**Background**

A toy retail chain sells flying toys under its own label. It renews the order each year after comparing rival samples and the share of returned goods. It wants a foldable camera quadcopter for beginners, flown in rooms and gardens with a hand controller and watched on a phone. The maker is a toy moulder with a hand assembly line.

**Goals**

- Hover for 15 minutes on one charge.
- Weigh 85 g ready to fly, battery included.
- Run from one 3.7 V lithium cell and draw no more than 11.5 W in hover.
- Lift at least 1.3 times its own weight at 3.7 V.
- Fold by hand, without removing anything, to fit within 145 × 95 × 60 mm.
- Show a live picture ahead and another straight down. The user aims the forward view by hand, anywhere from level to straight down.
- Let the user change the battery without tools. The cell itself stays out of reach, and the battery charges from an ordinary micro-USB lead.
- Let a repairer replace one arm or the camera with a screwdriver.

**Constraints**

- 300,000 craft a year.
- Toy standards EN 71-1 and EN 62115. A rotor blade that strikes something must give way.
- A hard landing puts 5 N on one foot, from any direction, and must leave no lasting bend.
- Dry use, 0 to 40 °C.
- Each rotor station takes the chain's existing clip-on guard. Two straps, 0.9 mm thick, hook on underneath, 5.6 mm to either side of the rotor axis and 4 to 5 mm inboard of it. One clip, 4 mm wide, bears 11.2 mm outboard of the axis.
- The final assembly line has screwdrivers and presses but no soldering.
- The presses do not reliably fill large outer walls much under 0.9 mm in stiff plastics.

## Design

**What the brief asks in numbers**

My estimate of the finished mass is 97.7 g, so I size the lift for that and not for the 85 g asked. Each rotor must then carry 0.0977 × 9.81 / 4 = 0.24 N in hover. The largest load on the structure is the landing: 5 N at one foot, about five times the craft's weight. With a front foot's centre 77 mm along the arm from its hinge, that is 5 × 77 = 385 N mm at the root.

**1. Large geared rotors, because hover time decides everything**

The ideal power to hover falls as the rotor grows: half the diameter takes twice the power. I choose rotors of 114 mm.

- *Direct drive of this rotor* fails. It needs about 2.1 mN m in hover, and a 7 × 16.5 mm coreless motor gives 3.64 V / 5,760 rad/s = 0.63 mN m per ampere. That is 3.4 A, against a 2 A peak.
- *Direct drive of a 55 mm rotor* comes nearer the motor's speed but doubles the ideal power.

So a 10-tooth pinion drives a 50-tooth crown gear, 5 to 1, at module 0.3.

| Per rotor | Needs | Drive gives |
|---|---|---|
| Hover, 6,600 rpm | 2.1 mN m | 2.6 mN m lasting, at 1 A |
| Full throttle, 8,200 rpm | 3.2 mN m | 3.7 mN m at that speed, on 3.7 V |

The lasting torque is 0.63 × (1 − 0.08) × 5 × 0.88 = 2.6 mN m. At 8,200 rpm the motor's back-EMF is 2.7 V, so 3.7 V drives at most 1.0 / 0.7 = 1.4 A through it. Full throttle takes 1.23 A, above the motor's lasting rating, so it is for short climbs only.

**2. The motor lies in the arm**

A spur gear would need the motor upright. Can and shaft are 20.5 mm long, and the pod is 14.3 mm deep. A crown gear turns the drive through a right angle, so the 7 mm can lies inside an arm 11 mm wide.

The rotor shaft is 1.5 mm stainless steel in two brass bushes, 9.1 mm apart between centres. At rest the gear's hub stands on the lower bush, which sets the depth of the mesh, so a push on the rotor never reaches the teeth. In flight the shaft rises 0.1 mm and its collar bears on the upper bush.

**3. Two levels of arms**

The hinges on one side are 57 mm apart, but each arm is 73 mm long to its rotor. On one level the folded arms would have to lie side by side. Each side would grow by a 19.4 mm pod, to about 124 mm overall, against 95 allowed.

I put the front hinges 23.5 mm above the rear ones. The folded rear rotors top out at 29.7 mm, and the front arms pass over their blades with the underside at 30.1 mm. The price is an order of folding: blades along the arms, rear arms first, front arms second.

**4. A hinge that clicks open and stays folded**

- Each hollow arm root turns on a 5 mm post of the lower shell.
- An O-ring of 1.2 mm cord sits in a 0.9 mm gap under the root. Its friction damps the fold and keeps the arm folded.
- Part of the root's wall is a leaf spring with a nub. It climbs a ramp by 0.45 mm and drops in behind it when the arm is open.
- The edges of the body's windows are the stops, except that a folded front arm meets a rib of the lower shell.
- A screw up through each post ties the top shell to the lower one.

Webs inside the root lead the arm's load to the hinge tube. I estimate that the arm gives 0.8 mm per newton and yields from about 6.5 N at the pod. That is a thin margin over 5 N, and it must be tested. A sideways push on a front foot, 33 mm below the arm's seam, also twists the arm by 5 × 33 = 165 N mm. That case is still to be worked out for the root, the leg and its screws.

**5. Blades that give way**

Each blade turns freely on a 3 mm pin, 5.5 mm from the rotor axis. Spin holds it straight, a blow swings it back, and it lies along the arm for folding. A fixed blade would not give way, and even with the rotors turned along the folded arms the craft would be some 200 mm long.

**6. The camera turns in a split fork**

The forward camera has trunnions in eyes split along the tilt axis, half on the belly cover and half on the belly pod, so it is laid in from above. A rubber pad in each upper half, squeezed 0.4 mm, holds the angle. Keys on the trunnions stop it at level and at 90° down. The second camera looks through the belly cover.

**7. The battery is a closed pack**

The pack is 28 mm wide and 11 mm high and slides in through the tail onto two contact blades. A sprung tongue beneath it latches behind a wall of the lower shell. The case floor is closed above the tongue, and the lid is welded.

Hover takes 4 × 0.83 A × 2.85 V = 9.5 W in the motors with their leads, and about 1.4 W in cameras and control. With losses I reckon 11.5 W, or 3.1 A. The 0.65 Ah cell yields 0.55 Ah above 3.3 V, which lasts 0.55 / 3.1 h = 10.6 minutes. Fifteen minutes would need a cell of at least 0.92 Ah, 6 g heavier or more. The mass is already over, so I keep the smaller cell until the chain has weighed grams against minutes.

At the current limit the craft draws 4 × 2 + 0.5 = 8.5 A. The cell gives 0.65 × 20 = 13 A, and the pack's contacts are rated at 10 A.

**8. Wires through moving joints**

A pair of 0.7 mm wires runs along each arm, round the hinge tube and out through the root, with slack inside the body for folding. The leads from the motors, the lights and the video board end in plugs on the flight board, which lies above the pack. The controller holds each motor to 2 A and cuts one that stays there for 0.2 s.

**How the pieces are made**

At 300,000 craft a year, moulds pay for every plastic piece.

- **ABS:** shells, belly parts, camera housing, battery case, arm shells, gear and leg covers, and hub caps. Main walls are 0.9 to 1.15 mm, near the least that the presses fill.
- **PP:** arm root covers, at 0.8 to 0.9 mm, and blades, which must bend and not crack.
- **Acetal:** pinions and crown gears.
- **PA6:** hubs. **PC:** nose and tail lenses.
- **Rotor shafts:** headed from 304 wire, with the collar upset in one blow. **Bushes:** turned from brass bar.
- **Four FR4 boards:** flight, video, lights and charging.
- **Bought:** motors, camera modules, cell, plugs and sockets, switch, LEDs, O-rings, rubber pads and 41 tapping screws of 1.4 mm.

**Order of assembly**

1. Press the bushes into the arm shells and the gear and leg covers, the crown gears onto their shafts and the pinions onto the motors.
2. Drop each gear and shaft into its arm shell, press on the hub, press in the motor and screw on both covers.
3. Lay the down camera, the video board and the forward camera into the belly cover. Close it with the belly pod and screw it under the lower shell.
4. Screw down the flight board, then drop in the nose lens with its light board.
5. Put O-rings and arms on the posts, and plug in the leads.
6. Fit the top shell with eight screws from below.
7. Lay the blades on the hubs and screw on the caps.
8. Slide in the finished pack.

For repair, those eight screws free the top shell. An arm then unplugs and lifts off its post. Unplugging the video board's lead and undoing three more screws from below releases the belly with both cameras. Two further screws free the pod, and the forward camera unplugs and lifts out; the down camera is glued in and changes with the belly cover.

**Check against the brief**

- **15 minutes of hover:** missed, about 10.6 minutes.
- **85 g:** missed, about 97.7 g. Walls near the moulding limit leave little to remove. So before release I must ask the chain: will it take 97.7 g with 10.6 minutes, or a larger cell, pack and battery bay for the full 15, at 97.7 + 6 = 103.7 g or more and over 11.5 W? The model still has the smaller cell, pack and battery bay.
- **One 3.7 V cell, 11.5 W in hover:** one cell, met; the power is to be tested, since 3.1 A × 3.7 V = 11.5 W leaves no margin.
- **Lift 1.3 times the weight:** to be tested. I reckon 4 × 0.37 N / 0.96 N = 1.5 with 3.7 V at the motors, and about 1.3 at half charge.
- **Folded size:** met, about 129 × 85 × 53 mm with the blades laid along the arms, against 145 × 95 × 60 mm.
- **Camera views:** met, 0 to 90° ahead, and one straight down; the phone shows one at a time.
- **Battery change, closed cell, micro-USB:** met; a finger frees the latch, the case is welded shut, and the charging socket is in the pack's side.
- **Repair with a screwdriver:** met, by changing a whole arm or opening the belly.
- **5 N on a foot:** to be worked out for a sideways push, and tested; the arm root is the weak spot.
- **Blades that give way:** met in the mechanism. The tips reach 859 rad/s × 0.057 m = 49 m/s, so EN 71-1 must be tested with and without the guard.
- **EN 62115 and 0 to 40 °C:** to be tested.
- **Guard:** met, with 1.0 mm slots for the straps, 5.6 mm to either side and 3.8 to 5.1 mm inboard, and a 4.4 mm notch for the clip, its inner wall 11.2 mm outboard.
- **No soldering on the final line:** met; boards, leads and packs arrive finished.
- **Wall limit:** met, with large ABS walls from 0.9 mm.
- **300,000 a year:** the processes suit it; not costed.

design.py (build123d, millimetres) builds the pieces and their assembly, and ends with product, the parts list, where each made piece names the folder of its shop programs. Part 1 of 3:

FILE: design.py
"""Folding camera quadcopter. The nose points to -y, the craft's left side to +x."""

import functools
import math

from build123d import *


# Mouldings and screws
WALL, SHELL_WALL, COVER_WALL, TRUNK_WALL, RIB = 0.9, 1, 1, 1.1, 1
SHOULDER_FLOOR = 1.15  # under the rear hinges
DRAFT = 1
RIB_DRAFT, SHUT_OFF = 0.6, 3
PLAY = 0.1
SCREW_D, SCREW_SHORT, SCREW_LONG, SCREW_FORK = 1.4, 4, 5, 6
HEAD_D, HEAD_H, SUNK_HEAD_D = 2.7, 1.15, 2.5
PILOT_D, CLEAR_D, WELL_D = 1.1, 1.6, 2.9
BOSS_D, WELL_BOSS_D, TIP_ROOM = 3, 4.7, 0.6

# Body: the seam steps down twice from the head to the tail
HEAD_SEAM, WAIST_SEAM, TAIL_SEAM = 40.7, 30.2, 19.4
SEAM = [(-13.4, HEAD_SEAM), (-11.9, WAIST_SEAM), (8.5, WAIST_SEAM), (10.1, TAIL_SEAM, 1.8)]
NOSE_Y, NOSE_R, TAIL_Y = -72.4, 48, 45.7
# Sections of the back and of the chin: y, bow at the cheek, half width, widest z, ridge x, ridge z, channel x, channel z
BACK_ROWS = [
    (-76, 0, 19, 39.7, 14, 44.6, 5, 43.2),
    (-72.4, 5.2, 22.8, 39.7, 15, 46.3, 5, 44.4),
    (-68, 4, 24.6, 39.7, 13, 47.6, 6.2, 46.1),
    (-61, 2, 26, 39.7, 10.6, 48.5, 6.8, 47.5),
    (-50, 0, 27.3, 39.7, 9.9, 48.9, 7.1, 48),
    (-35, 0, 28, 39.7, 10.5, 49.1, 7.8, 48.2),
    (-20, 0, 28.1, 39.7, 11.3, 49, 8.7, 48.1),
    (0, 0, 28, 39, 12, 48.5, 9.3, 47.7),
    (16, 0, 27, 38, 12.1, 47.7, 9.4, 46.9),
    (27, 0, 26, 36.5, 12, 46.6, 9.3, 45.8),
    (36, 0, 25, 34.5, 11.8, 44.7, 9.1, 43.9),
    (41, 0, 24, 32.5, 11.6, 42.7, 9, 41.9),
    (44, 0, 23.5, 29.5, 11.5, 39.8, 9, 39.1),
    (47, 0, 23, 25, 11.4, 35, 9, 34.4),
]
CHIN_ROWS = [
    (-76, 0, 19, 41.7, 14, 37.8, 2.5, 40),
    (-72.4, 5.2, 22.8, 41.7, 16, 35.7, 2.5, 38.4),
    (-68, 4, 24.6, 41.7, 16.4, 33.2, 2.8, 35.2),
    (-61, 2, 26, 41.7, 17, 31.2, 3.2, 32.4),
    (-50, 0, 27.3, 41.7, 18, 30.6, 4, 31.1),
    (-35, 0, 28, 41.7, 19, 30.5, 4, 30.8),
    (-20, 0, 28.1, 41.7, 19, 30.5, 4, 30.8),
    (-6, 0, 28, 41.7, 19, 30.5, 4, 30.8),
]
BACK_FULLNESS, CHIN_FULLNESS, CHEEK_X = 2.7, 3, 22
HEAD_CORNER, NECK = (32, -26.3), (16.4, -11.9)
WAIST_X, WAIST_DRAFT, BACK_DRAFT = 16.3, 1.2, 2
TAIL_KNEE_Z, TAIL_LEAN, TAIL_TUCK = 27, 8, 10
TAIL_FACET = ((13.4, 45.4, 27.4), (0.85, 0.5, 0.24))  # a point on it, its normal
SHOULDER = [(15, 11.2), (27.2, 22.6, 1.5), (25.2, 36.6, 2), (15.8, TAIL_Y, 1)]
SHOULDER_ROOFS = [((26.3, 29, 26.3), (0.5, 0.04, 1)), ((25, 36.4, 26.3), (0.51, 0.45, 1))]
SHOULDER_Z, SHOULDER_DRAFT, SHOULDER_BLEND = 9.1, 2.5, 3
SHOULDER_RIBS_Y, SHOULDER_RIB_TOP = (27, 28.4, 29.8), 26
NOTCHES_Y, NOTCH_L, NOTCH_X, NOTCH_DEPTH = (-1.3, 9, 19.2), 6, 13.6, 0.8
FLOOR_Z, BILGE = 7.5, (3.4, 2.6)
CHEST_Y, CHEST_LEAN = -45.1, 17  # the front of the belly, at the tilt axis' height
FOOT_X, FOOT_T, FOOT_TOP, FOOT_SOLE = 11.4, 2.3, (31.6, 41.6), (35.2, 39.8)
GRILLE_Y, GRILLE_SLOTS, GRILLE_PITCH, GRILLE_SLOT = (11.5, 35), 7, 2.9, 1.7
NOSE_SCREWS, NOSE_SEAT_Z = [(21.2, -62.8), (23.8, -52.8)], 38.8
BAY_HOOKS_Y, GUIDE_RIB_Y, BAY_FIN_Y, ROOF_RAIL, FENCE_Z = (-12, 0), 7, 27.5, (11.2, 39.5), 19
BAY_PLAY, BAY_LIP_X, BAY_RAMP = (0.15, 0.2), 12.5, (1.6, 0.6, 1.2)  # play beside and above the pack; a lead-in's length, width and height
BAY_RIB, BAY_WALL_Y, REAR_POST_Y, RAIL_X, RAIL_L, RAIL_DROP = 1.2, 16, 21.4, 9.6, 7, 2.4

# Lenses, lights and button
LENS_HALF = [(0, 43), (3.5, 43), (7.5, 43.4), (11.7, 44.7), (15.8, 45.4), (20, 44), (21.7, 40.9), (20, 37.9), (16, 36.7), (11.8, 37.7), (7.5, 39.3), (3.5, 40), (0, 40.1)]
LENS_T, LENS_EYE_D, LENS_EYE_Z, LENS_DISH_D = 1.2, 4.8, 41.4, 7
LENS_GATE, LENS_GATE_D = (20.6, -65.7, 40.9), 1.3  # the pad that is gated, behind one end
LED_X, LED_Z, LED_D = 16, 41.1, 3
LIGHT_BOARD, LIGHT_BOARD_Y, LIGHT_RIB_X = (36.4, 6.2), -64.1, 8
LENS_STOP_Y, LENS_STOP_Z = -70.3, 38.6  # the step in those ribs that backs the lens
TAIL_LENS, TAIL_LENS_Z = (12.8, 3.6), 34.2
BUTTON_Y, BUTTON_D, BUTTON_TOP, BUTTON_SEAT_Z, BUTTON_TRAVEL = 26.9, 4.6, 46.6, 43.9, 0.25
BUTTON_FREE = 0.4  # under its seat, so that no tolerance holds the switch down
SWITCH, PLUNGER_D, PLUNGER_H, PLUNGER_GRIP = (4.5, 4.5, 3), 2.5, 4, 2.5

# Arms: z = 0 at the seam, the rotor's axis at the origin, the hinge toward -x
ARM_L, CRANK, ARM_W, ARM_H, COVER_H = 73, 7, 11, 9.6, 3
ARM_OPEN, ARM_FOLD = 30, 120
FRONT_HINGE, REAR_HINGE = (22, -29, 33.1), (20.5, 28, 9.6)
ROOT_R, ROOT_LOW, ROOT_HIGH, ROOT_PLATE, ROOT_WALL = 5.8, 1.3, 8.2, 0.9, 0.8
RAMP_X, RAMP_LOW_X, RAMP_HIGH_X, COVER_SPLIT_X = -56, -52, -49, -33
ROOT_SCREWS_X = (-64, -36.6)
POST_D, POST_BORE, TUBE_D, SILL_GAP, WINDOW_X = 5, 5, 7, 0.3, 20.2
RING_CORD, RING_GAP, RING_SEAT_D = 1.2, 0.9, 7.8  # O-ring 5 x 1.2
POST_SPIGOT, FOLD_STOP_Y, FOLD_STOP = 0.7, -19.6, (2, 3.5)
WIRE_EXIT, ROOT_LEAN = 215, 62  # degrees round the root, and of its cranked flank
LEAF_RUN, LEAF_T, LEAF_END = 4, (1.4, 1.2), 206  # the detent's leaf: its length on the flank, thickness at its root and its bend, degrees at its tip
NUB_AT, NUB_D, NUB_H, NUB_TRAVEL = 195, 1.2, 2.6, 0.45
CATCH_BACK, CATCH_RAMP = (7.5, 0.9), (6.95, 22)  # its back's radius and half width; the radius behind its ramp's end, and the degrees that the ramp takes
ROOT_GATE = (-77.5, -9.9)  # the pad that is gated, in the wire exit
POD_R, POD_H, CAP_R, CAP_H, SPOUT_D, SPOUT_H = 9.7, 10, 8.3, 11.3, 3.7, 12.6
BEAK = [(1, 9.4), (8.8, 8.2, 8), (12.8, 3.4, 1.2)]
BEAK_H, BEAK_NOTCH = 4.3, (1.6, 4.4)
LUG, LUG_D, LUG_H = (-11, 6), 2.8, 5.5
FILLER, FILLER_D, FILLER_H = (-7.7, 6), 2.6, 9
VENTS_X, VENT_Y, VENT, VENT_HOLE_D = (-14.2, -19, -23.8), 2.7, (3.2, 1.3), 1.5
CAP_VENT_R, CAP_VENT_D, DISH_R, DISH_DEPTH = 4.2, 2, 6.1, 0.6
SPIGOTS = (0, 98, -98)  # degrees round the pod
HOOK, HOOK_W, HOOK_H, HOOK_T, HOOK_TOE = (-2.6, 5.6), 2, 2.2, 1.2, 1.3
LEG_TOP, LEG_SOLE = (4, 4.6, 6.5), (3.6, 2.8, 3.9)  # centre x, half length, half width
LEG_RIB_X, LEG_RIB_Y, LEG_RIB_Z = (-23, -13, -7, 1.3), 4.55, 1.8  # where the ribs rise, run and fall, their outside, their top

# Rotor drive
MOTOR_D, MOTOR_L, MOTOR_X, MOTOR_Z, MOTOR_SHAFT_D, MOTOR_SHAFT_L = 7, 16.5, -9.8, 3.4, 0.8, 4  # 716 coreless motor
MOTOR_VOLTS, MOTOR_RPM, MOTOR_OHMS, MOTOR_IDLE_A, MOTOR_RATED_A, MOTOR_PEAK_A = 3.7, 55000, 0.7, 0.08, 1, 2
SADDLES_X, SADDLE_Z, MOTOR_END_PLAY = (-11.4, -21.4), 2, 0.5
MOTOR_PAD, MOTOR_PAD_X = (3, 3, 2.5), -17
MODULE, PRESSURE_ANGLE, PINION_TEETH, CROWN_TEETH = 0.3, 20, 10, 50
PINION_SHIFT, PINION_TIP_R, PINION_L, PINION_X, PINION_COLLAR, BACKLASH = 0.3, 1.89, 3.7, -9.5, 0.9, 0.08
CROWN_R, CROWN_TIP, CROWN_ROOT, CROWN_HUB_D, CROWN_HUB_Z = (7.3, 8.2), 1.33, 2.02, 3.3, (0.7, 6.9)
CROWN_WEB, CROWN_HOLES, CROWN_HOLE_D, CROWN_HOLE_R = 0.8, 5, 4.2, 4.7
SHAFT_D, SHAFT_PLAY, SHAFT_Z, SHAFT_COLLAR, SHAFT_TIP_D = 1.5, 0.04, (-1.6, 17.4), (2.4, 0.6), 1.3
GRIP, SEAT_GRIP = 0.09, 0.01  # interference on knurls and crush ribs, and between the ribs
SHAFT_LEAD, BUSH_LEAD = (0.15, 0.3), (0.15, 0.45)  # across and along
BUSH_D, BUSH_L, BUSH_FLANGE, BUSH_BOSS_D = 2.4, 1.8, (3, 0.4), 4.2
LIFT_PLAY = 0.1  # from the lower bush, on which the rotor rests, up to the upper one

# Rotors
HUB_L, HUB_W, HUB_NECK_D, HUB_POST_D, PIVOT_X, PIVOT_D = 18, 7, 5, 3.8, 5.5, 3
HUB_Z, HUB_PLATE_Z, HUB_FLOOR_Z, HUB_CAP_Z, HUB_TOP_Z = 12.9, 15.4, 16.3, 19, 20.1
EYE_D, EYE_H, EYE_PLAY = 5.8, 2.4, 0.15
# Blade sections from its pivot out: x, leading edge y and z, trailing edge y and z, thickness
BLADE_ROWS = [
    (3.9, 2.3, 1.4, -2.3, 1, 1.2),
    (6, 3, 1.7, -3.8, 0.1, 1.1),
    (10, 4.1, 1.9, -6.8, -1.6, 1),
    (15, 4.5, 1.7, -8, -2.2, 0.9),
    (23, 4.3, 1.1, -7.6, -2.2, 0.9),
    (33, 3.7, 0.1, -6.3, -2.2, 0.8),
    (43, 2.9, -1.1, -4.9, -2.6, 0.8),
    (49.5, 2.1, -2, -4, -3, 0.8),
    (51.3, 0.6, -2.4, -3.6, -3.1, 0.8),
]
BLADE_EDGE, BLADE_CAMBER, SHANK_L, BLADE_SWING = 0.5, 0.045, 10, (120, 128)  # it swings back and forward until it meets the hub

# Belly and cameras
TILT_Y, TILT_Z, TILT_RANGE = -54.2, 18.5, 90
BELLY_Z, BELLY_REAR_Y, BELLY_SEAM_Z, BELLY_STEP, BELLY_BILGE = 5.4, 3.4, 15.3, (-36.9, -35.8), (1.6, 1.6)
POD_DECK_Z, POD_X, POD_WINDOW_X, POD_RISER_Y = 14.1, 14.7, 12.2, -35.9
FORK_X, FORK_R, FORK_RING_D, FORK_RING_X = (10.2, 13), 6, 9, 13.7
BELLY_FRONT_SCREW, BELLY_REAR_SCREW, BELLY_REAR_SEAT_Z, TAB_Y, TAB_W, TAB_TOP = (11.6, -38.6), (12.4, -0.4), 8, 7.4, 4.8, 9.7
BELLY_SLOTS_Y, BELLY_SLOT_X, BELLY_SLOT, BILGE_VENTS_Y, BILGE_VENT_L = (-10.4, -18.2, -26, -33.4), 11.2, (1.3, 4.6), (-12.4, -24.6), 6.4
BELLY_GRILLE_Y, BELLY_GRILLE_SLOTS, BELLY_GRILLE_PITCH, BELLY_GRILLE_SLOT = [(-22, -1.2), (-38.4, -35)], 6, 2.6, 1.6
DOWN_EYE_Y, DOWN_EYE_D, DOWN_EYE_H, DOWN_CAMERA, DOWN_LENS_D = -29, 9, 1.3, (6.5, 2.4), 5.6
CAMERA_W, CAMERA_H, CAMERA_R, CAMERA_RISE, CAMERA_FRONT, CAMERA_REAR = 19.4, 14.3, 2.6, 0.9, 10.5, -4.3
BEZEL, BEZEL_DEPTH, CAMERA_LENS_D, CAMERA_BASE = (13.6, 8.4), 1.5, 7.2, (8, 3)
CAMERA_WALL, CAMERA_BACK_T, CAMERA_RIB_H = 1.05, 1, 1.6
TRUNNION_D, COLLAR_D, KNOB_D, KNOB_X = 3.6, 6, 8, (15, 16.4)
FRICTION_PAD, FRICTION_PAD_X, PAD_SQUEEZE = (1.5, 3, 1.5), 12.2, 0.4
CHEEK_FOOT = (4, 2.2)  # width and height
STOP_KEY_R, STOP_KEY_T, STOP_KEY_X = 3.8, 1.5, 11.2
FLEX_W, FLEX_T, FLEX_TOP_Z = 5.4, 0.2, 28.5  # 17 ways at 0.3 mm pitch
FLEX_SOCKET, FLEX_SOCKETS_Y = (6.6, 3.2, 1), (-24.6, -33.2)  # Hirose FH26: for the front and the down camera

# Battery pack
PACK_W, PACK_Z, PACK_FRONT_Y, PACK_PLAY = 28, (15.1, 26.1), -22, 0.25
KEY_W, KEY_Y, KEY_Z, KEY_HOLLOW_Y, CATCH_Y, CATCH_Z = 15.6, 37.7, 7.9, 42.6, 36.2, 10.2
TONGUE_W, TONGUE_Y, TONGUE_Z, BARB, FINGER_RIB_Y = 8, (23, 41.6), (10.5, 12), 0.7, 39.8
TONGUE_TRAVEL, KEEL = 1.8, (10.2, 0.17)  # to its stop; half width and height of the drafted pad over it
PACK_TABS_Y, PACK_TAB, LID_T, PACK_EDGE_R = (-14.5, 31), (8.6, 4.5), 0.95, 0.8
PACK_NOSE = (1.5, 0.6, 0.4)  # lead-in at the sides, below and above
CELL, CELL_Y, TAPE = (25, 40, 7.5), 3.4, (16, 24)  # 752540 pouch cell
SOCKET, BLADE_PITCH, CONTACT = (10, 5.5, 6), 5, (0.6, 3, 5)
BLOCK_X, BLOCK_BACK_Y, BLOCK_EAR, BLOCK_SEAT_Z = 4.5, -26.8, (1.2, 1.7), 21  # the contact block, its ears and the top of their seat
USB, USB_X = (7.5, 5, 2.5), -13.2  # micro-USB B socket: width, depth, height; its mouth

# Boards
BOARD_T = 0.8
FLIGHT_Z, FLIGHT_X, FLIGHT_Y, FLIGHT_TAIL = 29.2, 15, (-33.5, 30), (10, 23)
FLIGHT_SCREW, CONTACT_Y, LEAD_NOTCH = (11.6, -23.9), -24.8, (13.2, 17, 19.8)
MOTOR_SOCKETS = [(11.2, -16.5), (-11.2, -16.5), (11.2, 14), (-11.2, 14)]
LIGHT_SOCKET, LINK_SOCKET, ANTENNA_PAD = (-6, -30.2), (6, -30.2), (-8, 27.5)
VIDEO_Z, VIDEO_X, VIDEO_Y, VIDEO_SCREW, VIDEO_SOCKET = 9.6, 13.6, (-35.4, -3.2), (10.8, -22.4), (8, -31.8)
VIDEO_WAIST_X, VIDEO_EARS_Y = (8.8, 12), (-25.4, -19.4)  # the board is cut back where no part stands
CHARGE_Z, CHARGE_X, CHARGE_Y = 17.2, (-12.5, -6.4, -1.4), (-19.8, -12.8, 2.2)
CHARGE_LAMP, CHARGE_WIRES = (-2.6, -2.2), [(x, 0.6) for x in (-4.2, -6.4, -8.6)]  # plus, minus, thermistor
PICO_BODY, PICO_PITCH, PICO_OFFSET, PICO_HOLE_D = (1.5, 3.2, 4.2), 1.25, 0.45, 0.5  # Molex PicoBlade: end, depth, height
SH_BODY, SH_PITCH = (1.5, 2.9, 4.3), 1  # JST SH
GROMMET_AT, GROMMET_D, ANTENNA_D = (-6.5, -2), 2.8, 0.5
WIRE_HOLE_D, CONTACT_HOLE_D, LED_HOLE_D, LED_PITCH = 0.75, 1.3, 0.9, 2.54


def tan(degrees):
    return math.tan(math.radians(degrees))


def polar(r, degrees, centre=(0, 0)):
    return centre[0] + r * math.cos(math.radians(degrees)), centre[1] + r * math.sin(math.radians(degrees))


def outline(points, inset=0.0):
    """A face in XY through corners (x, y) or (x, y, radius), its sides moved inward by inset."""
    corners = [Vector(p[0], p[1]) for p in points]
    sense = math.copysign(1, sum(a.cross(b).Z for a, b in zip(corners, corners[1:] + corners[:1])))
    ends = []
    for k, point in enumerate(points):
        come, go = (corners[k] - corners[k - 1]).normalized(), (corners[(k + 1) % len(points)] - corners[k]).normalized()
        turn = math.atan2(come.cross(go).Z, come.dot(go))
        left = Vector(0, 0, 1).cross(come + go).normalized()
        at = corners[k] + left * (sense * inset / math.cos(turn / 2))
        r = max(point[2] - inset * sense * math.copysign(1, turn), 0.4) if len(point) > 2 else 0
        run = r * abs(math.tan(turn / 2))
        ends.append((at - come * run, at + left * math.copysign(r / math.cos(turn / 2) - r, turn), at + go * run) if r else (at,))
    edges = []
    for this, after in zip(ends, ends[1:] + ends[:1]):
        edges += [Edge.make_three_point_arc(*this)] if len(this) > 1 else []
        edges += [Edge.make_line(this[-1], after[0])] if (after[0] - this[-1]).length > 1e-6 else []
    return Face(Wire(edges))


def whole(half):
    """A symmetric outline from the corners of its +x half."""
    return [*half, *[(-p[0], *p[1:]) for p in reversed(half) if p[0]]]


def oblong(x0, x1, y0, y1, r=0):
    return [(x, y, r) if r else (x, y) for x, y in ((x0, y0), (x1, y0), (x1, y1), (x0, y1))]


def prism(points, z0, z1, draft=0.0, inset=0.0, at=None):
    """An outline extruded from z0 to z1. It has its size at z0 (or at the height at), and leans in by draft toward z1."""
    solid = Solid.extrude(Pos(Z=z0) * outline(points, inset), (0, 0, z1 - z0))
    sides = [f for f in solid.faces() if abs(f.normal_at().Z) < 0.5]
    return solid.draft(sides, Plane((0, 0, z0 if at is None else at), z_dir=(0, 0, z1 - z0)), draft) if draft else solid


def slab(x0, x1, y0, y1, z0, z1, draft=0.0, r=0):
    return prism(oblong(x0, x1, y0, y1, r), z0, z1, draft)


def across(points, x0, x1, inset=0.0):
    """An outline of (y, z) corners, extruded along x."""
    return Plane.YZ * prism(points, x0, x1, inset=inset)


def along(points, y0, y1, inset=0.0):
    """An outline of (x, z) corners, extruded along y."""
    return Plane.XZ * prism(points, -y0, -y1, inset=inset)


def rod(at, d, z0, z1, draft=0.0):
    """An upright round of diameter d at z0, which leans in by draft toward z1."""
    place, high = Plane((*at[:2], z0), x_dir=(1, 0, 0), z_dir=(0, 0, z1 - z0)), abs(z1 - z0)
    return Solid.make_cone(d / 2, d / 2 - high * tan(draft), high, place) if draft else Solid.make_cylinder(d / 2, high, place)


def axle(y, z, d, x0, x1):
    return Solid.make_cylinder(d / 2, abs(x1 - x0), Plane((min(x0, x1), y, z), z_dir=(1, 0, 0)))


def both(*solids, about=Plane.YZ):
    return [*solids, *[s.mirror(about) for s in solids]]


def pilot(at, z0, z1):
    """The hole of a tapping screw that enters at z0, with its lead-in."""
    way = math.copysign(1, z1 - z0)
    return [rod(at, PILOT_D, z0, z1), rod(at, PILOT_D + 0.4, z0, z0 + way * 0.3, 45)]


def well(at, mouth_z, seat_z, out_z):
    """A counterbore from mouth_z to the seat of the screw's head, and the clearance hole on to out_z."""
    return [rod(at, WELL_D, seat_z, mouth_z, -RIB_DRAFT), rod(at, CLEAR_D, seat_z, out_z)]


def ribbed_hole(d, z0, z1):
    """The seat of a smooth round of diameter d, pressed in at z0: four flats are its crush ribs."""
    half, way = (d - GRIP) / 2, math.copysign(1, z1 - z0)
    return [rod((0, 0), d - SEAT_GRIP, z0, z1) & slab(-half, half, -half, half, z0, z1), rod((0, 0), d + 0.4, z0, z0 + way * 0.45, 30)]


def plane(point, normal, inset=0.0):
    normal = Vector(normal).normalized()
    return Plane(Vector(point) - normal * inset, z_dir=normal)


def evenly(rows, count):
    """Rows at even steps of their first column, on curves that pass through the given ones and never overshoot."""
    rates = [[(v - u) / (b[0] - a[0]) for u, v in zip(a, b)] for a, b in zip(rows, rows[1:])]
    slopes = [rates[0], *([2 * p * q / (p + q) if p * q > 0 else 0 for p, q in zip(a, b)] for a, b in zip(rates, rates[1:])), rates[-1]]
    out = []
    for i in range(count):
        s = rows[0][0] + (rows[-1][0] - rows[0][0]) * i / (count - 1)
        k = max(j for j in range(len(rates)) if rows[j][0] <= s + 1e-9)
        h = rows[k + 1][0] - rows[k][0]
        t = (s - rows[k][0]) / h
        out.append([(1 + 2 * t) * (1 - t) ** 2 * a + t * (1 - t) ** 2 * h * p + t * t * (3 - 2 * t) * b + t * t * (t - 1) * h * q
                    for a, b, p, q in zip(rows[k], rows[k + 1], slopes[k], slopes[k + 1])])
    return out


def hull(rows, fullness, base_z, inset):
    """The back or the chin, lofted along y: two round flanks and a channel between them, closed flat at base_z."""
    grid = []
    for y, bow, half, mid, ridge_x, ridge_z, channel_x, channel_z in evenly(rows, round((rows[-1][0] - rows[0][0]) / 3.6) + 1):
        rays = [(math.cos(math.radians(a)), math.sin(math.radians(a))) for a in range(0, 91, 15)]
        flank = [(c / (size := (c ** fullness + s ** fullness) ** (1 / fullness)), s / size) for c, s in rays]
        line = [(ridge_x + (half - ridge_x) * u, mid + (ridge_z - mid) * v) for u, v in flank]
        line += [(ridge_x + (channel_x - ridge_x) * t, ridge_z + (channel_z - ridge_z) * t * t * (3 - 2 * t)) for t in (1 / 3, 2 / 3, 1)]
        line += [(0, channel_z + 0.2 * (channel_x / 9) ** 2)]
        grid.append([Vector(x, y + bow * (x / CHEEK_X) ** 2, z) for x, z in line])
    up = math.copysign(1, rows[0][5] - base_z)
    sections = []
    for i, row in enumerate(grid):
        moved = []
        for j, p in enumerate(row):
            round_it = Vector(-1, 0, 0) if j == len(row) - 1 else Vector(0, 0, up) if j == 0 else row[j + 1] - row[j - 1]
            normal = round_it.cross(grid[min(i + 1, len(grid) - 1)][j] - grid[max(i - 1, 0)][j]).normalized() * up
            q = p + normal * inset * (WALL + (SHELL_WALL - WALL) * abs(normal.Z)) / SHELL_WALL  # the flanks are a little thinner than the roof
            moved.append(Vector(q.X, p.Y if i in (0, len(grid) - 1) else q.Y, q.Z))
        other = [Vector(-p.X, p.Y, p.Z) for p in moved]
        feet = [Vector(p.X, moved[0].Y, base_z - up * inset) for p in (other[0], moved[0])]
        runs = [moved[:7], moved[6:10], [*moved[9:], other[9]], other[9:5:-1], other[6::-1]]
        edges = [Edge.make_spline(run, parameters=list(range(len(run)))) for run in runs]
        sections.append(Wire([*edges, *(Edge.make_line(a, b) for a, b in zip([other[0], *feet], [*feet, moved[0]]))]))
    return Solid.make_loft(sections)


def head_plan(rest):
    """The head seen from above: the arc of the nose, and the slanted faces behind the front hinges."""
    sweep = 36
    apex = NOSE_Y - NOSE_R * (1 / math.cos(math.radians(sweep)) - 1)
    return whole([(0, apex, NOSE_R), (HEAD_CORNER[0], apex + HEAD_CORNER[0] * tan(sweep)), HEAD_CORNER, *rest])


def under_seam():
    return across([(-100, -20), (-100, HEAD_SEAM), *SEAM, (80, TAIL_SEAM), (80, -20)], -60, 60)


def behind_nose(depth):
    return rod((0, NOSE_Y + NOSE_R), 2 * (NOSE_R - depth), 25, 55)


def chest(inset):
    return plane((0, CHEST_Y, TILT_Z), (0, -1, -tan(CHEST_LEAN)), inset)


def tail_lean(inset):
    return plane((0, TAIL_Y - (TAIL_KNEE_Z - TAIL_SEAM) * tan(BACK_DRAFT), TAIL_KNEE_Z), (0, 1, tan(TAIL_LEAN)), inset)


def tail_tuck(inset):
    return plane((0, TAIL_Y, TAIL_SEAM), (0, 1, -tan(TAIL_TUCK)), inset)


def trunk_section(floor_z, bilge, top_z):
    side = lambda z: WAIST_X - (WAIST_SEAM - z) * tan(WAIST_DRAFT)
    knee = floor_z + bilge[1]
    return whole([(side(knee) - bilge[0], floor_z, 1.4), (side(knee), knee, 1.4), (side(top_z), top_z)])


@functools.cache
def upper_skin(inset):
    """All that the top shell's outside encloses, or the room that lies inset below it."""
    tail_y, slim = TAIL_Y - (HEAD_SEAM - TAIL_SEAM) * tan(BACK_DRAFT), inset * WALL / SHELL_WALL
    with BuildPart() as shoulders:
        add(prism(whole(SHOULDER), TAIL_SEAM - 2 - 2 * inset, 40, BACK_DRAFT, slim, at=TAIL_SEAM))
        for (x, y, z), (nx, ny, nz) in SHOULDER_ROOFS:
            for side in (1, -1):
                split(bisect_by=plane((side * x, y, z), (side * nx, ny, nz), slim), keep=Keep.BOTTOM)
    with BuildPart() as skin:
        add(hull(BACK_ROWS, BACK_FULLNESS, TAIL_SEAM - 3, inset))
        add(prism(head_plan([NECK, (NECK[0], tail_y)]), TAIL_SEAM - 1 - 2 * inset, 55, BACK_DRAFT, inset, at=HEAD_SEAM), mode=Mode.INTERSECT)
        (x, y, z), (nx, ny, nz) = TAIL_FACET
        for side in (1, -1):
            split(bisect_by=plane((side * x, y, z), (side * nx, ny, nz), inset), keep=Keep.BOTTOM)
        add(shoulders.part)
        split(bisect_by=tail_lean(inset), keep=Keep.BOTTOM)
        on_shoulder = lambda v: TAIL_FACET[0][0] - 2 < abs(v.X) < NECK[0] + 1 and TAIL_KNEE_Z < v.Z < WAIST_SEAM + 3 and v.Y > SHOULDER[0][1]
        fillet([e for e in skin.edges() if all(map(on_shoulder, e.vertices())) and abs((e % 0.5).Y) > 0.5], SHOULDER_BLEND + inset)
    return skin.part


@functools.cache
def lower_skin(inset):
    """All that the lower shell's outside encloses, or the room that lies inset within it. The trunk and the floor under the rear hinges are stouter."""
    stout = inset * TRUNK_WALL / SHELL_WALL
    with BuildPart() as head:
        add(hull(CHIN_ROWS, CHIN_FULLNESS, HEAD_SEAM + 4, inset))
        add(prism(head_plan([(NECK[0] - 4.4, NECK[1] + 4)]), HEAD_SEAM + 2 + 2 * inset, 25, BACK_DRAFT, inset, at=HEAD_SEAM), mode=Mode.INTERSECT)
    with BuildPart() as shoulders:
        add(prism(whole([*SHOULDER[:3], (SHOULDER[3][0] - 2, TAIL_Y + 2)]), TAIL_SEAM + 1 + 2 * inset, SHOULDER_Z + inset * SHOULDER_FLOOR / SHELL_WALL, SHOULDER_DRAFT, inset * WALL / SHELL_WALL, at=TAIL_SEAM))
        if not inset:
            chamfer(shoulders.edges().group_by(Axis.Z)[0], 0.6)
    with BuildPart() as skin:
        add(along(trunk_section(FLOOR_Z, BILGE, 33.5 + 3 * inset), -55, 50, stout))
        split(bisect_by=chest(inset), keep=Keep.BOTTOM)
        add(shoulders.part)
        split(bisect_by=tail_tuck(inset), keep=Keep.BOTTOM)
        add(head.part)
    return skin.part


def belly_space(gap):
    """What the belly cover takes of the trunk."""
    rear = BELLY_REAR_Y + gap
    return across([(-70, 0), (-70, TILT_Z), (BELLY_STEP[0] + gap, TILT_Z), (BELLY_STEP[1] + gap, BELLY_SEAM_Z), (rear, BELLY_SEAM_Z), (rear - 0.2, 0)], -30, 30)


def lens_plug(grow, y0, y1):
    """The dumbbell of the nose lens, extruded along y."""
    half = [Vector(p) for p in LENS_HALF]
    ways = [Vector(1, 0), *[(b - a).normalized() for a, b in zip(half, half[2:])], Vector(-1, 0)]
    line = [p + Vector(-w.Y, w.X) * grow for p, w in zip(half, ways)]
    with BuildPart() as plug:
        with BuildSketch(Plane.XZ.offset(-y0)):
            with BuildLine():
                Spline(*line, tangents=(ways[0], ways[-1]))
                mirror(about=Plane.YZ)
            make_face()
            with Locations((0, LENS_EYE_Z)):
                Circle(LENS_EYE_D / 2 + grow)
        extrude(amount=y0 - y1)
    return plug.part


def lens_window():
    return lens_plug(PLAY, NOSE_Y - 2, NOSE_Y + 10) - behind_nose(LENS_T + 0.3)


def hinge_window(hinge, aft, jamb_x, z0, z1, gap=0.0):
    """The opening that an arm swings in; its jambs stop the arm. aft: 1 at the tail, -1 at the head."""
    x, y = polar(CRANK + ARM_W / 2 + gap, aft * (90 + ARM_OPEN), hinge)
    flank = lambda to: (to, y + aft * (to - x) * tan(ARM_OPEN))
    return prism([flank(17.5), flank(40), (40, aft * 10), (jamb_x, aft * 10), (jamb_x, aft * 22), (17.5, aft * 25)], z0, z1, -SHUT_OFF, at=hinge[2] + ROOT_LOW)


def fold_x(hinge):
    """Where the inner side of the folded arm lies."""
    return hinge[0] + CRANK - ARM_W / 2


def rear_lintels():
    """Where the top shell reaches down into the rear windows."""
    return both(hinge_window(REAR_HINGE, 1, fold_x(REAR_HINGE) + 0.2, REAR_HINGE[2] + ROOT_HIGH + SILL_GAP, TAIL_SEAM + 1, -0.2))


def front_windows(z0, z1, gap=0.0):
    return both(hinge_window(FRONT_HINGE, -1, WINDOW_X, z0, z1, gap))


def lower_windows():
    sill = ROOT_LOW - SILL_GAP
    return [*front_windows(FRONT_HINGE[2] + sill, HEAD_SEAM + 1), *both(hinge_window(REAR_HINGE, 1, fold_x(REAR_HINGE), REAR_HINGE[2] + sill, TAIL_SEAM + 1))]


def fork_notch():
    """Where the camera's fork and flex pass the front wall."""
    x, z = FORK_X[1] + 0.4, TILT_Z + FORK_R + 0.4
    return along(whole([(x + 0.1, TILT_Z - 1), (x, z), (FLEX_W / 2 + 0.6, z), (FLEX_W / 2 + 0.5, FLEX_TOP_Z + 0.5)]), CHEST_Y - 6, CHEST_Y + 3)


def key_notch():
    x = KEY_W / 2 + PACK_PLAY
    return slab(-x, x, KEY_Y - 0.2, TAIL_Y + 2, FLOOR_Z, PACK_Z[0], -RIB_DRAFT)


def tab_pocket():
    r = TAB_W / 2 + 0.2
    return prism(whole([(r, 0), (r, TAB_Y + r + 0.2, r)]), FLOOR_Z - 0.3, TAB_TOP)


def pack_opening():
    x, (low, high) = PACK_W / 2 + PACK_PLAY, (PACK_Z[0] - PACK_PLAY, PACK_Z[1] + PACK_PLAY)
    return along(whole([(x - 0.05, low, 1), (x + 0.3, TAIL_SEAM), (x - 0.05, high, 1)]), TAIL_Y - 3.5, TAIL_Y + 2)


def tail_lens_plug(grow, y0, y1):
    w, h = TAIL_LENS[0] / 2 + grow, TAIL_LENS[1] / 2 + grow
    return along(oblong(-w, w, TAIL_LENS_Z - h, TAIL_LENS_Z + h, 0.8 + grow), y0, y1)


def post_top(hinge):
    return hinge[2] + ROOT_HIGH + 0.05


def body_screws():
    """Place, height of the seat and height of the boss's tip for the screws that hold the top shell, on the left side."""
    return [*[(h[:2], post_top(h) - 2, post_top(h) - POST_SPIGOT) for h in (FRONT_HINGE, REAR_HINGE)], *[(at, NOSE_SEAT_Z, HEAD_SEAM) for at in NOSE_SCREWS]]


def edge_z(y):
    """Height of the back's ridge at y."""
    return next(a[5] + (b[5] - a[5]) * (y - a[0]) / (b[0] - a[0]) for a, b in zip(BACK_ROWS, BACK_ROWS[1:]) if b[0] >= y)


def notches():
    return both(*[slab(NOTCH_X, 20, y - NOTCH_L / 2, y + NOTCH_L / 2, edge_z(y) - NOTCH_DEPTH - 0.2, 50, -20) for y in NOTCHES_Y])


def bay_side():
    return PACK_W / 2 + BAY_PLAY[0]


def bay_roof():
    return PACK_Z[1] + BAY_PLAY[1]


def bay_fin(y):
    """Hangs from the top shell and holds the pack down; its rear edge is a lead-in."""
    z, half = bay_roof(), BAY_RIB / 2
    fin = slab(BAY_LIP_X, 17.3, y - half, y + half, z, 52, -0.5)
    return fin & across([(y - 2, z), (y, z), (y + 2, z + 2), (y + 2, 52), (y - 2, 52)], 0, 20)


def make_top_shell():
    light_top = LED_Z + LIGHT_BOARD[1] / 2 + PLAY
    with BuildPart() as inside:
        for at, _, tip in body_screws():
            add(both(rod(at, BOSS_D, tip, 52, -RIB_DRAFT)))
        for hinge in (FRONT_HINGE, REAR_HINGE):  # crossed ribs bear on the arm's root
            (x, y), r = hinge[:2], TUBE_D / 2 - PLAY
            add(both(slab(x - r, x + r, y - RIB / 2, y + RIB / 2, post_top(hinge), 52, -RIB_DRAFT), slab(x - RIB / 2, x + RIB / 2, y - r, y + r, post_top(hinge), 52, -RIB_DRAFT)))
        x, y, board_top = FLIGHT_X - 0.9, GUIDE_RIB_Y, FLIGHT_Z + BOARD_T  # hold the flight board down on its ribs
        add(both(slab(x, FLIGHT_X, y - RIB / 2, y + RIB / 2, board_top, WAIST_SEAM + 0.2), slab(x, 18, y - RIB / 2, y + RIB / 2, WAIST_SEAM + PLAY, 52, -RIB_DRAFT)))
        add(both(slab(LIGHT_RIB_X - RIB / 2, LIGHT_RIB_X + RIB / 2, LIGHT_BOARD_Y - 2.5, LIGHT_BOARD_Y + 1.5, light_top, 52, -RIB_DRAFT)))
        x, y = ROOF_RAIL  # two rails carry the lintel of the pack's opening on into the bay
        add(both(slab(x - BAY_RIB / 2, x + BAY_RIB / 2, y, TAIL_Y, PACK_Z[1] + PACK_PLAY, 52, -0.5), bay_fin(BAY_FIN_Y)))
        y = BAY_FIN_Y  # a prong beside the pack fences off the rear motor's leads
        add(both(slab(bay_side() + 0.1, bay_side() + 0.1 + BAY_RIB, y - BAY_RIB / 2, y + BAY_RIB / 2, FENCE_Z, bay_roof() + 1, -0.5)))
        add(rod((0, BUTTON_Y), BUTTON_D + 2.4, BUTTON_SEAT_Z, 52, -RIB_DRAFT))
        for y in NOTCHES_Y:  # the wall goes round each notch
            add(both(slab(NOTCH_X - SHELL_WALL, 20, y - NOTCH_L / 2 - SHELL_WALL, y + NOTCH_L / 2 + SHELL_WALL, edge_z(y) - NOTCH_DEPTH - SHELL_WALL - 0.2, 52)))
        add(upper_skin(WALL / 2), mode=Mode.INTERSECT)
    with BuildPart() as shell:
        add(upper_skin(0))
        (x0, y0), (x1, y1) = SHOULDER[1][:2], SHOULDER[2][:2]
        for y in SHOULDER_RIBS_Y:
            add(both(rod((x0 + (x1 - x0) * (y - y0) / (y1 - y0) - 0.1, y), 1, TAIL_SEAM - 0.6, SHOULDER_RIB_TOP - 0.4, RIB_DRAFT)))
        add(upper_skin(SHELL_WALL), mode=Mode.SUBTRACT)
        add(under_seam().cut(*rear_lintels()), mode=Mode.SUBTRACT)
        add(front_windows(HEAD_SEAM - 1, FRONT_HINGE[2] + ROOT_HIGH + SILL_GAP, PLAY), mode=Mode.SUBTRACT)
        add([lens_window(), pack_opening(), tail_lens_plug(PLAY / 2, TAIL_Y - 4, TAIL_Y + 2)], mode=Mode.SUBTRACT)
        add(inside.part)
        add(notches(), mode=Mode.SUBTRACT)
        for at, seat, tip in body_screws():
            add(both(*pilot(at, tip, seat + SCREW_LONG + TIP_ROOM)), mode=Mode.SUBTRACT)
        add(rod((0, BUTTON_Y), BUTTON_D + 0.3, BUTTON_SEAT_Z, 50), mode=Mode.SUBTRACT)
    return shell.part


def guide_plan(y, back_x):
    """A side guide of the pack from above: a land about y, and a ramp behind it."""
    (run, width, _), x = BAY_RAMP, bay_side()
    return [(x, y - RIB / 2), (back_x, y - RIB / 2), (back_x, y + RIB / 2 + run), (x + width, y + RIB / 2 + run), (x, y + RIB / 2)]


def under_hook(y):
    """The pack's way past a hook: a land and a ramp, both beside it and above it."""
    (run, width, height), x, z = BAY_RAMP, bay_side(), bay_roof()
    front, knee, rear = y - RIB / 2 - 0.1, y + RIB / 2, y + RIB / 2 + run + 0.1
    way = prism([(8, front - 1), (x, front - 1), (x, knee), (x + width, rear), (x + width, rear + 1), (8, rear + 1)], z + height, BELLY_SEAM_Z - 1, -RIB_DRAFT, at=z)
    way &= prism(oblong(9, 18, front, rear), z + height, BELLY_SEAM_Z - 1, -SHUT_OFF, at=z)
    return way & across([(front - 1, 0), (front - 1, z), (knee, z), (rear + 1, z + height * (run + 1.1) / run), (rear + 1, 0)], 0, 20)


def contact_seat():
    """The frame that takes the push and pull of the pack off the contact block's solder joints."""
    x, ear_x, back, ear_y, far = BLOCK_X + PLAY, BLOCK_X + BLOCK_EAR[0] + PLAY, BLOCK_BACK_Y - PLAY / 2, BLOCK_BACK_Y + BLOCK_EAR[1] + PLAY / 2, FLIGHT_SCREW[0]
    half = [(ear_x + BAY_RIB, back - BAY_RIB), (ear_x + BAY_RIB, ear_y), (far, ear_y), (far, ear_y + BAY_RIB), (x, ear_y + BAY_RIB), (x, ear_y), (ear_x, ear_y), (ear_x, back)]
    return prism(whole(half), BELLY_SEAM_Z, BLOCK_SEAT_Z, RIB_DRAFT, at=PACK_Z[0] + 4)


def detent_catch(hinge, aft):
    """The opening arm's nub climbs this flat ramp, and clicks in behind its round nose at the stop. It stands on a plinth under the root."""
    nose, (back, half), (end, sweep), foot = ROOT_R + NUB_D - NUB_TRAVEL, CATCH_BACK, CATCH_RAMP, hinge[2] + ROOT_LOW
    behind = math.degrees(math.acos((ROOT_R ** 2 + nose ** 2 - NUB_D ** 2) / (2 * ROOT_R * nose)))
    crest, clear, sill = nose - NUB_D / 2, ROOT_R + NUB_D / 2, foot - SILL_GAP
    rear = [(back, half), (back, -half), polar(end, -sweep)]
    ramp = [polar(clear, -sweep), (*polar((crest + clear) / 2, -sweep / 2), ROOT_R), polar(crest + 0.02, -1), (nose, NUB_D / 2 - 0.1)]
    solids = [rod((nose, 0), NUB_D, sill - 0.1, foot + NUB_H), prism([*rear, *ramp], foot + NUB_H, sill - 0.1),
              prism([*rear, polar(RING_SEAT_D / 2 + 0.1, -sweep), (RING_SEAT_D / 2, half)], sill - 0.05, hinge[2] - 5, -RIB_DRAFT, -0.02)]
    return [Pos(*hinge[:2]) * (solid if aft > 0 else solid.mirror(Plane.XZ)) for solid in (Rot(Z=ARM_OPEN + NUB_AT - behind) * s for s in solids)]

def make_lower_shell():
    key_x, rail_z, side_x = KEY_W / 2 + PACK_PLAY, PACK_Z[0] - PLAY, bay_side()
    grille_x, fork_top = (GRILLE_SLOTS - 1) * GRILLE_PITCH / 2, TILT_Z + CHEEK_FOOT[1]
    with BuildPart() as inside:
        for hinge in (FRONT_HINGE, REAR_HINGE):
            add(both(rod(hinge, RING_SEAT_D + 0.2, hinge[2] + ROOT_LOW - RING_GAP, hinge[2] - 5, -RIB_DRAFT)))
        for at in NOSE_SCREWS:
            add(both(rod(at, WELL_BOSS_D, HEAD_SEAM, 28, -RIB_DRAFT), slab(at[0], 30, at[1] - RIB, at[1] + RIB, HEAD_SEAM - 0.5, 28, -RIB_DRAFT)))
        light_rib = slab(LIGHT_RIB_X - RIB / 2, LIGHT_RIB_X + RIB / 2, NOSE_Y, LIGHT_BOARD_Y + 1.6, HEAD_SEAM, 28, -RIB_DRAFT)
        add(both(light_rib - slab(0, LED_X, NOSE_Y - 1, LENS_STOP_Y, LENS_STOP_Z, HEAD_SEAM + 1, -RIB_DRAFT)))  # hold the light board and back the nose lens
        add(both(slab(fold_x(FRONT_HINGE) - 4, fold_x(FRONT_HINGE), FOLD_STOP_Y - FOLD_STOP[0] / 2, FOLD_STOP_Y + FOLD_STOP[0] / 2, FRONT_HINGE[2] + ROOT_LOW + FOLD_STOP[1], 28, -RIB_DRAFT)))  # stop of the folded front arm
        x, y = BELLY_FRONT_SCREW
        add(both(rod((x, y), BOSS_D, TILT_Z + 7, fork_top, -RIB_DRAFT), slab(x, 18, y - RIB / 2, y + RIB / 2, TILT_Z + 7, fork_top, -RIB_DRAFT)))
        x, y = FLIGHT_SCREW
        add(both(rod((x, y), BOSS_D, FLIGHT_Z, BELLY_SEAM_Z, -RIB_DRAFT), prism(oblong(x, 18, PACK_FRONT_Y - 1.2, PACK_FRONT_Y), BELLY_SEAM_Z, FLIGHT_Z, RIB_DRAFT)))
        add(contact_seat())
        for y in BAY_HOOKS_Y:  # guide the pack at its side and top, and carry the flight board
            add(both(prism(oblong(BAY_LIP_X, 18, y - RIB / 2, y + RIB / 2 + BAY_RAMP[0]), BELLY_SEAM_Z, FLIGHT_Z, SHUT_OFF, at=bay_roof()) - under_hook(y)))
        add(both(prism(guide_plan(GUIDE_RIB_Y - 1, 18), 6, FLIGHT_Z, RIB_DRAFT, at=PACK_Z[0])))
        add(both(*detent_catch(FRONT_HINGE, -1), *detent_catch(REAR_HINGE, 1)))
        ramp = [(BELLY_REAR_Y + 0.3, 6), (BELLY_REAR_Y + 0.4, rail_z), (BELLY_REAR_Y + 2, rail_z), (BELLY_REAR_Y + RAIL_L, rail_z - RAIL_DROP), (BELLY_REAR_Y + RAIL_L + 1, 6)]
        add(both(across(ramp, 0, 20) & slab(RAIL_X - RIB / 2, RAIL_X + RIB / 2, 0, 50, rail_z, 6, -RIB_DRAFT)))  # lead the pack onto the belly pod
        add(slab(-key_x - TRUNK_WALL, key_x + TRUNK_WALL, CATCH_Y, 50, PACK_Z[0] - PACK_PLAY, 6, -RIB_DRAFT))
        add(slab(-TAB_W / 2 - 1.4, TAB_W / 2 + 1.4, BELLY_REAR_Y + 0.3, TAB_Y + TAB_W / 2 + 1.6, TAB_TOP + TRUNK_WALL, 6, -RIB_DRAFT))
        add(rod((0, TAB_Y), BOSS_D, TAB_TOP + 4.6, TAB_TOP, -RIB_DRAFT))
        add(lower_skin(WALL / 2), mode=Mode.INTERSECT)
    with BuildPart() as shell:
        add(lower_skin(0))
        add(lower_skin(SHELL_WALL), mode=Mode.SUBTRACT)
        add(under_seam(), mode=Mode.INTERSECT)
        add(belly_space(PLAY), mode=Mode.SUBTRACT)
        add([*lower_windows(), lens_window(), fork_notch()], mode=Mode.SUBTRACT)
        add(inside.part)
        for hinge in (FRONT_HINGE, REAR_HINGE):  # hinge posts, each in the seat of its friction ring
            add(both(rod(hinge, RING_SEAT_D, hinge[2] + ROOT_LOW - RING_GAP, hinge[2] + ROOT_LOW)), mode=Mode.SUBTRACT)
            add(both(rod(hinge, POST_D, hinge[2], post_top(hinge) - 0.4, 0.5), rod(hinge, POST_D - 0.14, post_top(hinge) - 0.4, post_top(hinge) - PLAY, 30)))
            add(both(rod(hinge, BOSS_D + PLAY, post_top(hinge) - POST_SPIGOT, post_top(hinge), -5)), mode=Mode.SUBTRACT)  # centres the top shell's boss
        # A post guides the pack and carries the flight board; the rear motor's leads rise outside its wing
        add(both(prism(guide_plan(REAR_POST_Y - 1.2, side_x + 1.6), SHOULDER_Z + WALL / 2, FLIGHT_Z, RIB_DRAFT, at=PACK_Z[0]),
                 prism(oblong(side_x + PLAY, side_x + PLAY + RIB, BAY_WALL_Y, REAR_POST_Y - 1), SHOULDER_Z + WALL / 2, bay_roof(), RIB_DRAFT, at=PACK_Z[0] + 7)))
        # Feet
        foot = across([(FOOT_TOP[0], FLOOR_Z + 0.3), (FOOT_SOLE[0], 0, 0.8), (FOOT_SOLE[1], 0, 0.8), (FOOT_TOP[1], FLOOR_Z + 0.3)], 0, 20)
        add(both(foot & slab(FOOT_X - FOOT_T / 2, FOOT_X + FOOT_T / 2, 20, 50, FLOOR_Z + 1, -1, DRAFT)))
        # The way in of the pack, and the wall that its latch catches on
        add([pack_opening(), key_notch(), slab(-6, 6, CATCH_Y - 0.5, KEY_Y + 1, CATCH_Z, PACK_Z[0], -RIB_DRAFT)], mode=Mode.SUBTRACT)
        for k in range(GRILLE_SLOTS):
            x, short = k * GRILLE_PITCH - grille_x, 3.4 * (k in (0, GRILLE_SLOTS - 1))
            add(slab(x - GRILLE_SLOT / 2, x + GRILLE_SLOT / 2, GRILLE_Y[0] + short, GRILLE_Y[1] - 1.3 * short, FLOOR_Z - 1, FLOOR_Z + TRUNK_WALL + 0.1), mode=Mode.SUBTRACT)
        add(tab_pocket(), mode=Mode.SUBTRACT)
        add(slab(-20, 20, LIGHT_BOARD_Y - BOARD_T - PLAY, LIGHT_BOARD_Y + PLAY, LED_Z - LIGHT_BOARD[1] / 2, 45, -RIB_DRAFT) & slab(-12, 12, -80, 0, 0, 50), mode=Mode.SUBTRACT)
        # Screw holes
        for at, seat, tip in body_screws():
            add(both(*well(at, seat - 12, seat, tip + 1)), mode=Mode.SUBTRACT)
        add(both(*pilot(BELLY_FRONT_SCREW, fork_top, TILT_Z - WALL + SCREW_FORK + TIP_ROOM), *pilot(FLIGHT_SCREW, FLIGHT_Z, FLIGHT_Z - 5)), mode=Mode.SUBTRACT)
        add(pilot((0, TAB_Y), TAB_TOP, TAB_TOP + 3.7), mode=Mode.SUBTRACT)
    return shell.part


def make_nose_lens():
    with BuildPart() as lens:
        add(lens_plug(0, NOSE_Y - 2, NOSE_Y + 10))
        add(behind_nose(-0.1), mode=Mode.INTERSECT)
        add(behind_nose(LENS_T), mode=Mode.SUBTRACT)
        # Tabs behind the shells' rims
        waist_top, waist_low = LENS_HALF[0][1], LENS_HALF[-1][1]
        add(both(slab(3, 6.5, NOSE_Y, NOSE_Y + 5, waist_low - 0.7, waist_top + 0.7) & (behind_nose(SHELL_WALL + 0.15) - behind_nose(SHELL_WALL + 1.15))))
        add(Plane(LENS_GATE, z_dir=(0, -1, 0)) * rod((0, 0), LENS_GATE_D, 0, 1.3))
        for side in (1, -1):
            face_y = NOSE_Y + NOSE_R - math.sqrt(NOSE_R ** 2 - LED_X ** 2)
            outward = Vector(side * LED_X, face_y - NOSE_Y - NOSE_R, 0).normalized()
            with Locations(Plane((side * LED_X, face_y, LED_Z), z_dir=outward)):
                with Locations((0, 0, 0.45)):
                    Torus(LENS_DISH_D / 2 - 0.7, 0.6, mode=Mode.SUBTRACT)
            with Locations(Plane.XZ * Pos(side * LED_X, LED_Z, -face_y)):
                Cylinder(LED_D / 2 + PLAY, 8, mode=Mode.SUBTRACT)
    return lens.part


def make_tail_lens():
    with BuildPart() as lens:
        add(tail_lens_plug(0, TAIL_Y - 6, TAIL_Y + 2))
        split(bisect_by=tail_lean(0), keep=Keep.BOTTOM)
        split(bisect_by=tail_lean(SHELL_WALL + 0.1), keep=Keep.TOP)
        add(tail_lens_plug(1, TAIL_Y - 6, TAIL_Y + 2).split(tail_lean(SHELL_WALL + 0.05), Keep.BOTTOM).split(tail_lean(SHELL_WALL + 1.1), Keep.TOP))  # flange
    return lens.part


def plunger_top():
    return FLIGHT_Z + BOARD_T + SWITCH[2] + PLUNGER_H


def make_power_button():
    """A cap that is pressed onto the switch's stem, whose top is at z = 0."""
    seat, top, r = BUTTON_SEAT_Z - BUTTON_FREE - plunger_top(), BUTTON_TOP - plunger_top(), BUTTON_D / 2
    with BuildPart() as button:
        with BuildSketch(Plane.XZ):
            Polygon((0, -PLUNGER_GRIP), (r - 0.1, -PLUNGER_GRIP), (r, seat - WALL), (r + 0.7, seat - WALL), (r + 0.7, seat), (r, seat), (r, top - 0.4), (r - 0.4, top), (0, top), align=None)
        revolve(axis=Axis.Z)
        add([*ribbed_hole(PLUNGER_D, -PLUNGER_GRIP, 0), rod((0, 0), PLUNGER_D - 0.4, 0, top - WALL, RIB_DRAFT)], mode=Mode.SUBTRACT)
    return button.part


PIVOT = (-ARM_L, -CRANK)


def arm_plan():
    """The arm of the B hand from above, with its cranked round root."""
    (x, y), half, lean = PIVOT, ARM_W / 2, ROOT_LEAN
    foot = polar(ROOT_R, 90 + lean, PIVOT)
    reach = ROOT_R * tan((180 - lean) / 2)
    corner = (x - reach, y - ROOT_R)
    knee = (foot[0] + (half - foot[1]) / tan(lean), half)
    return [(0, half), (*knee, 3.5), (*corner, ROOT_R), (x + ROOT_R * tan(32), y - ROOT_R, ROOT_R), (x + ROOT_R * tan(32) + (CRANK + ROOT_R - half) / tan(64), -half, 2.5), (0, -half)]


@functools.cache
def arm_skin(inset):
    """All that the arm shell's outside encloses, or the room that lies inset within it."""
    with BuildPart() as skin:
        add(prism(arm_plan(), -2 * inset, ARM_H + 1, DRAFT, inset, at=0))
        add(along([(-90, -9), (-90, ROOT_HIGH), (RAMP_X, ROOT_HIGH), (RAMP_HIGH_X, ARM_H), (9, ARM_H), (9, -9)], -20, 20, inset), mode=Mode.INTERSECT)
        if not inset:
            fillet([e for e in skin.edges() if min(v.Z for v in e.vertices()) > ROOT_HIGH - 0.1 and e.length > 0.1 and abs((e % 0.5).Y) < 0.999], 0.5)
        with BuildSketch(Plane.XZ):
            rim = POD_R - POD_H * tan(DRAFT)
            points = [(-9, -9), (POD_R + 9 * tan(DRAFT), -9), (rim, POD_H, 0.4), (CAP_R, POD_H), (CAP_R - 0.1, CAP_H, 0.9), (DISH_R, CAP_H), (DISH_R - DISH_DEPTH, CAP_H - DISH_DEPTH), (-9, CAP_H - DISH_DEPTH)]
            add(outline(points, inset))
            split(bisect_by=Plane.YZ)
            split(bisect_by=Plane.XZ.offset(2 * inset), keep=Keep.BOTTOM)
        revolve(axis=Axis.Z)
    return skin.part


def beak_plan():
    return [*BEAK, *[(x, -y, *r) for x, y, *r in reversed(BEAK)]]


def beak_hollow():
    """The beak is cored out on both sides of its notch."""
    web = BEAK_NOTCH[1] / 2 + WALL
    return prism(beak_plan(), -1, BEAK_H - COVER_WALL, DRAFT, COVER_WALL, at=0) - slab(0, 20, -web, web, -2, BEAK_H, -RIB_DRAFT)


def root_relief():
    """What lies under the rim of the arm shell, which rises toward the root."""
    foot = RAMP_X + (RAMP_LOW_X - RAMP_X) * ROOT_LOW / (ROOT_LOW + COVER_H)
    return along([(-95, -30), (-95, ROOT_LOW), (RAMP_X, ROOT_LOW), (foot, 0), (30, 0), (30, -30)], -30, 30)


def motor_bed(x, d, way):
    """The room of a round of diameter d on the motor's axis, open toward way along z."""
    return [axle(0, MOTOR_Z, d, x - 1, x + 1), slab(x - 1, x + 1, -d / 2, d / 2, MOTOR_Z, MOTOR_Z + 3 * way)]


def cross_rib(x, z0, z1, width=ARM_W):
    return slab(x - RIB / 2, x + RIB / 2, -width / 2, width / 2, z0, z1, -RIB_DRAFT)


def upper_bush_z():
    return CROWN_HUB_Z[1] + SHAFT_COLLAR[1] + LIFT_PLAY + BUSH_FLANGE[1]


def lower_bush_z():
    return CROWN_HUB_Z[0] - BUSH_FLANGE[1]


def root_seats():
    """Place, seat and top of the two wells in the root cover."""
    return [((ROOT_SCREWS_X[0], 0), ROOT_LOW + 1.3, ROOT_LOW + 1.3 + COVER_WALL), ((ROOT_SCREWS_X[1], 0), -COVER_WALL, 0)]


def wire_exit(z0, z1):
    return Pos(*PIVOT) * Rot(Z=WIRE_EXIT) * prism(oblong(TUBE_D / 2 + 0.2, ROOT_R + 1, -1.3, 1.3), z0, z1, -SHUT_OFF, at=ROOT_HIGH)


def on_flank(run, depth):
    """A point run along the root's flank from where it leaves the round, and depth under its outside."""
    return polar(run, ROOT_LEAN, polar(ROOT_R - depth, 90 + ROOT_LEAN, PIVOT))


def leaf_back(gap):
    """The inner side of the detent's leaf from its root to its tip, or a line that stands gap off it at the tip."""
    (root, bend), start = LEAF_T, 90 + ROOT_LEAN
    share = lambda k: (bend + gap * 0.6) * (1 - k / 4) + (WALL - 0.05 + gap) * k / 4
    return [on_flank(LEAF_RUN, root + gap * 0.3), *[polar(ROOT_R - share(k), start + (LEAF_END + 2 - start) * k / 4, PIVOT) for k in range(5)]]


def leaf_slot():
    """Frees a length of the root's wall from the roof, so that it springs."""
    return prism([*leaf_back(0), PIVOT], 0, ROOT_HIGH + 0.1, DRAFT) - rod(PIVOT, TUBE_D + 0.2, 0, ARM_H, -RIB_DRAFT)
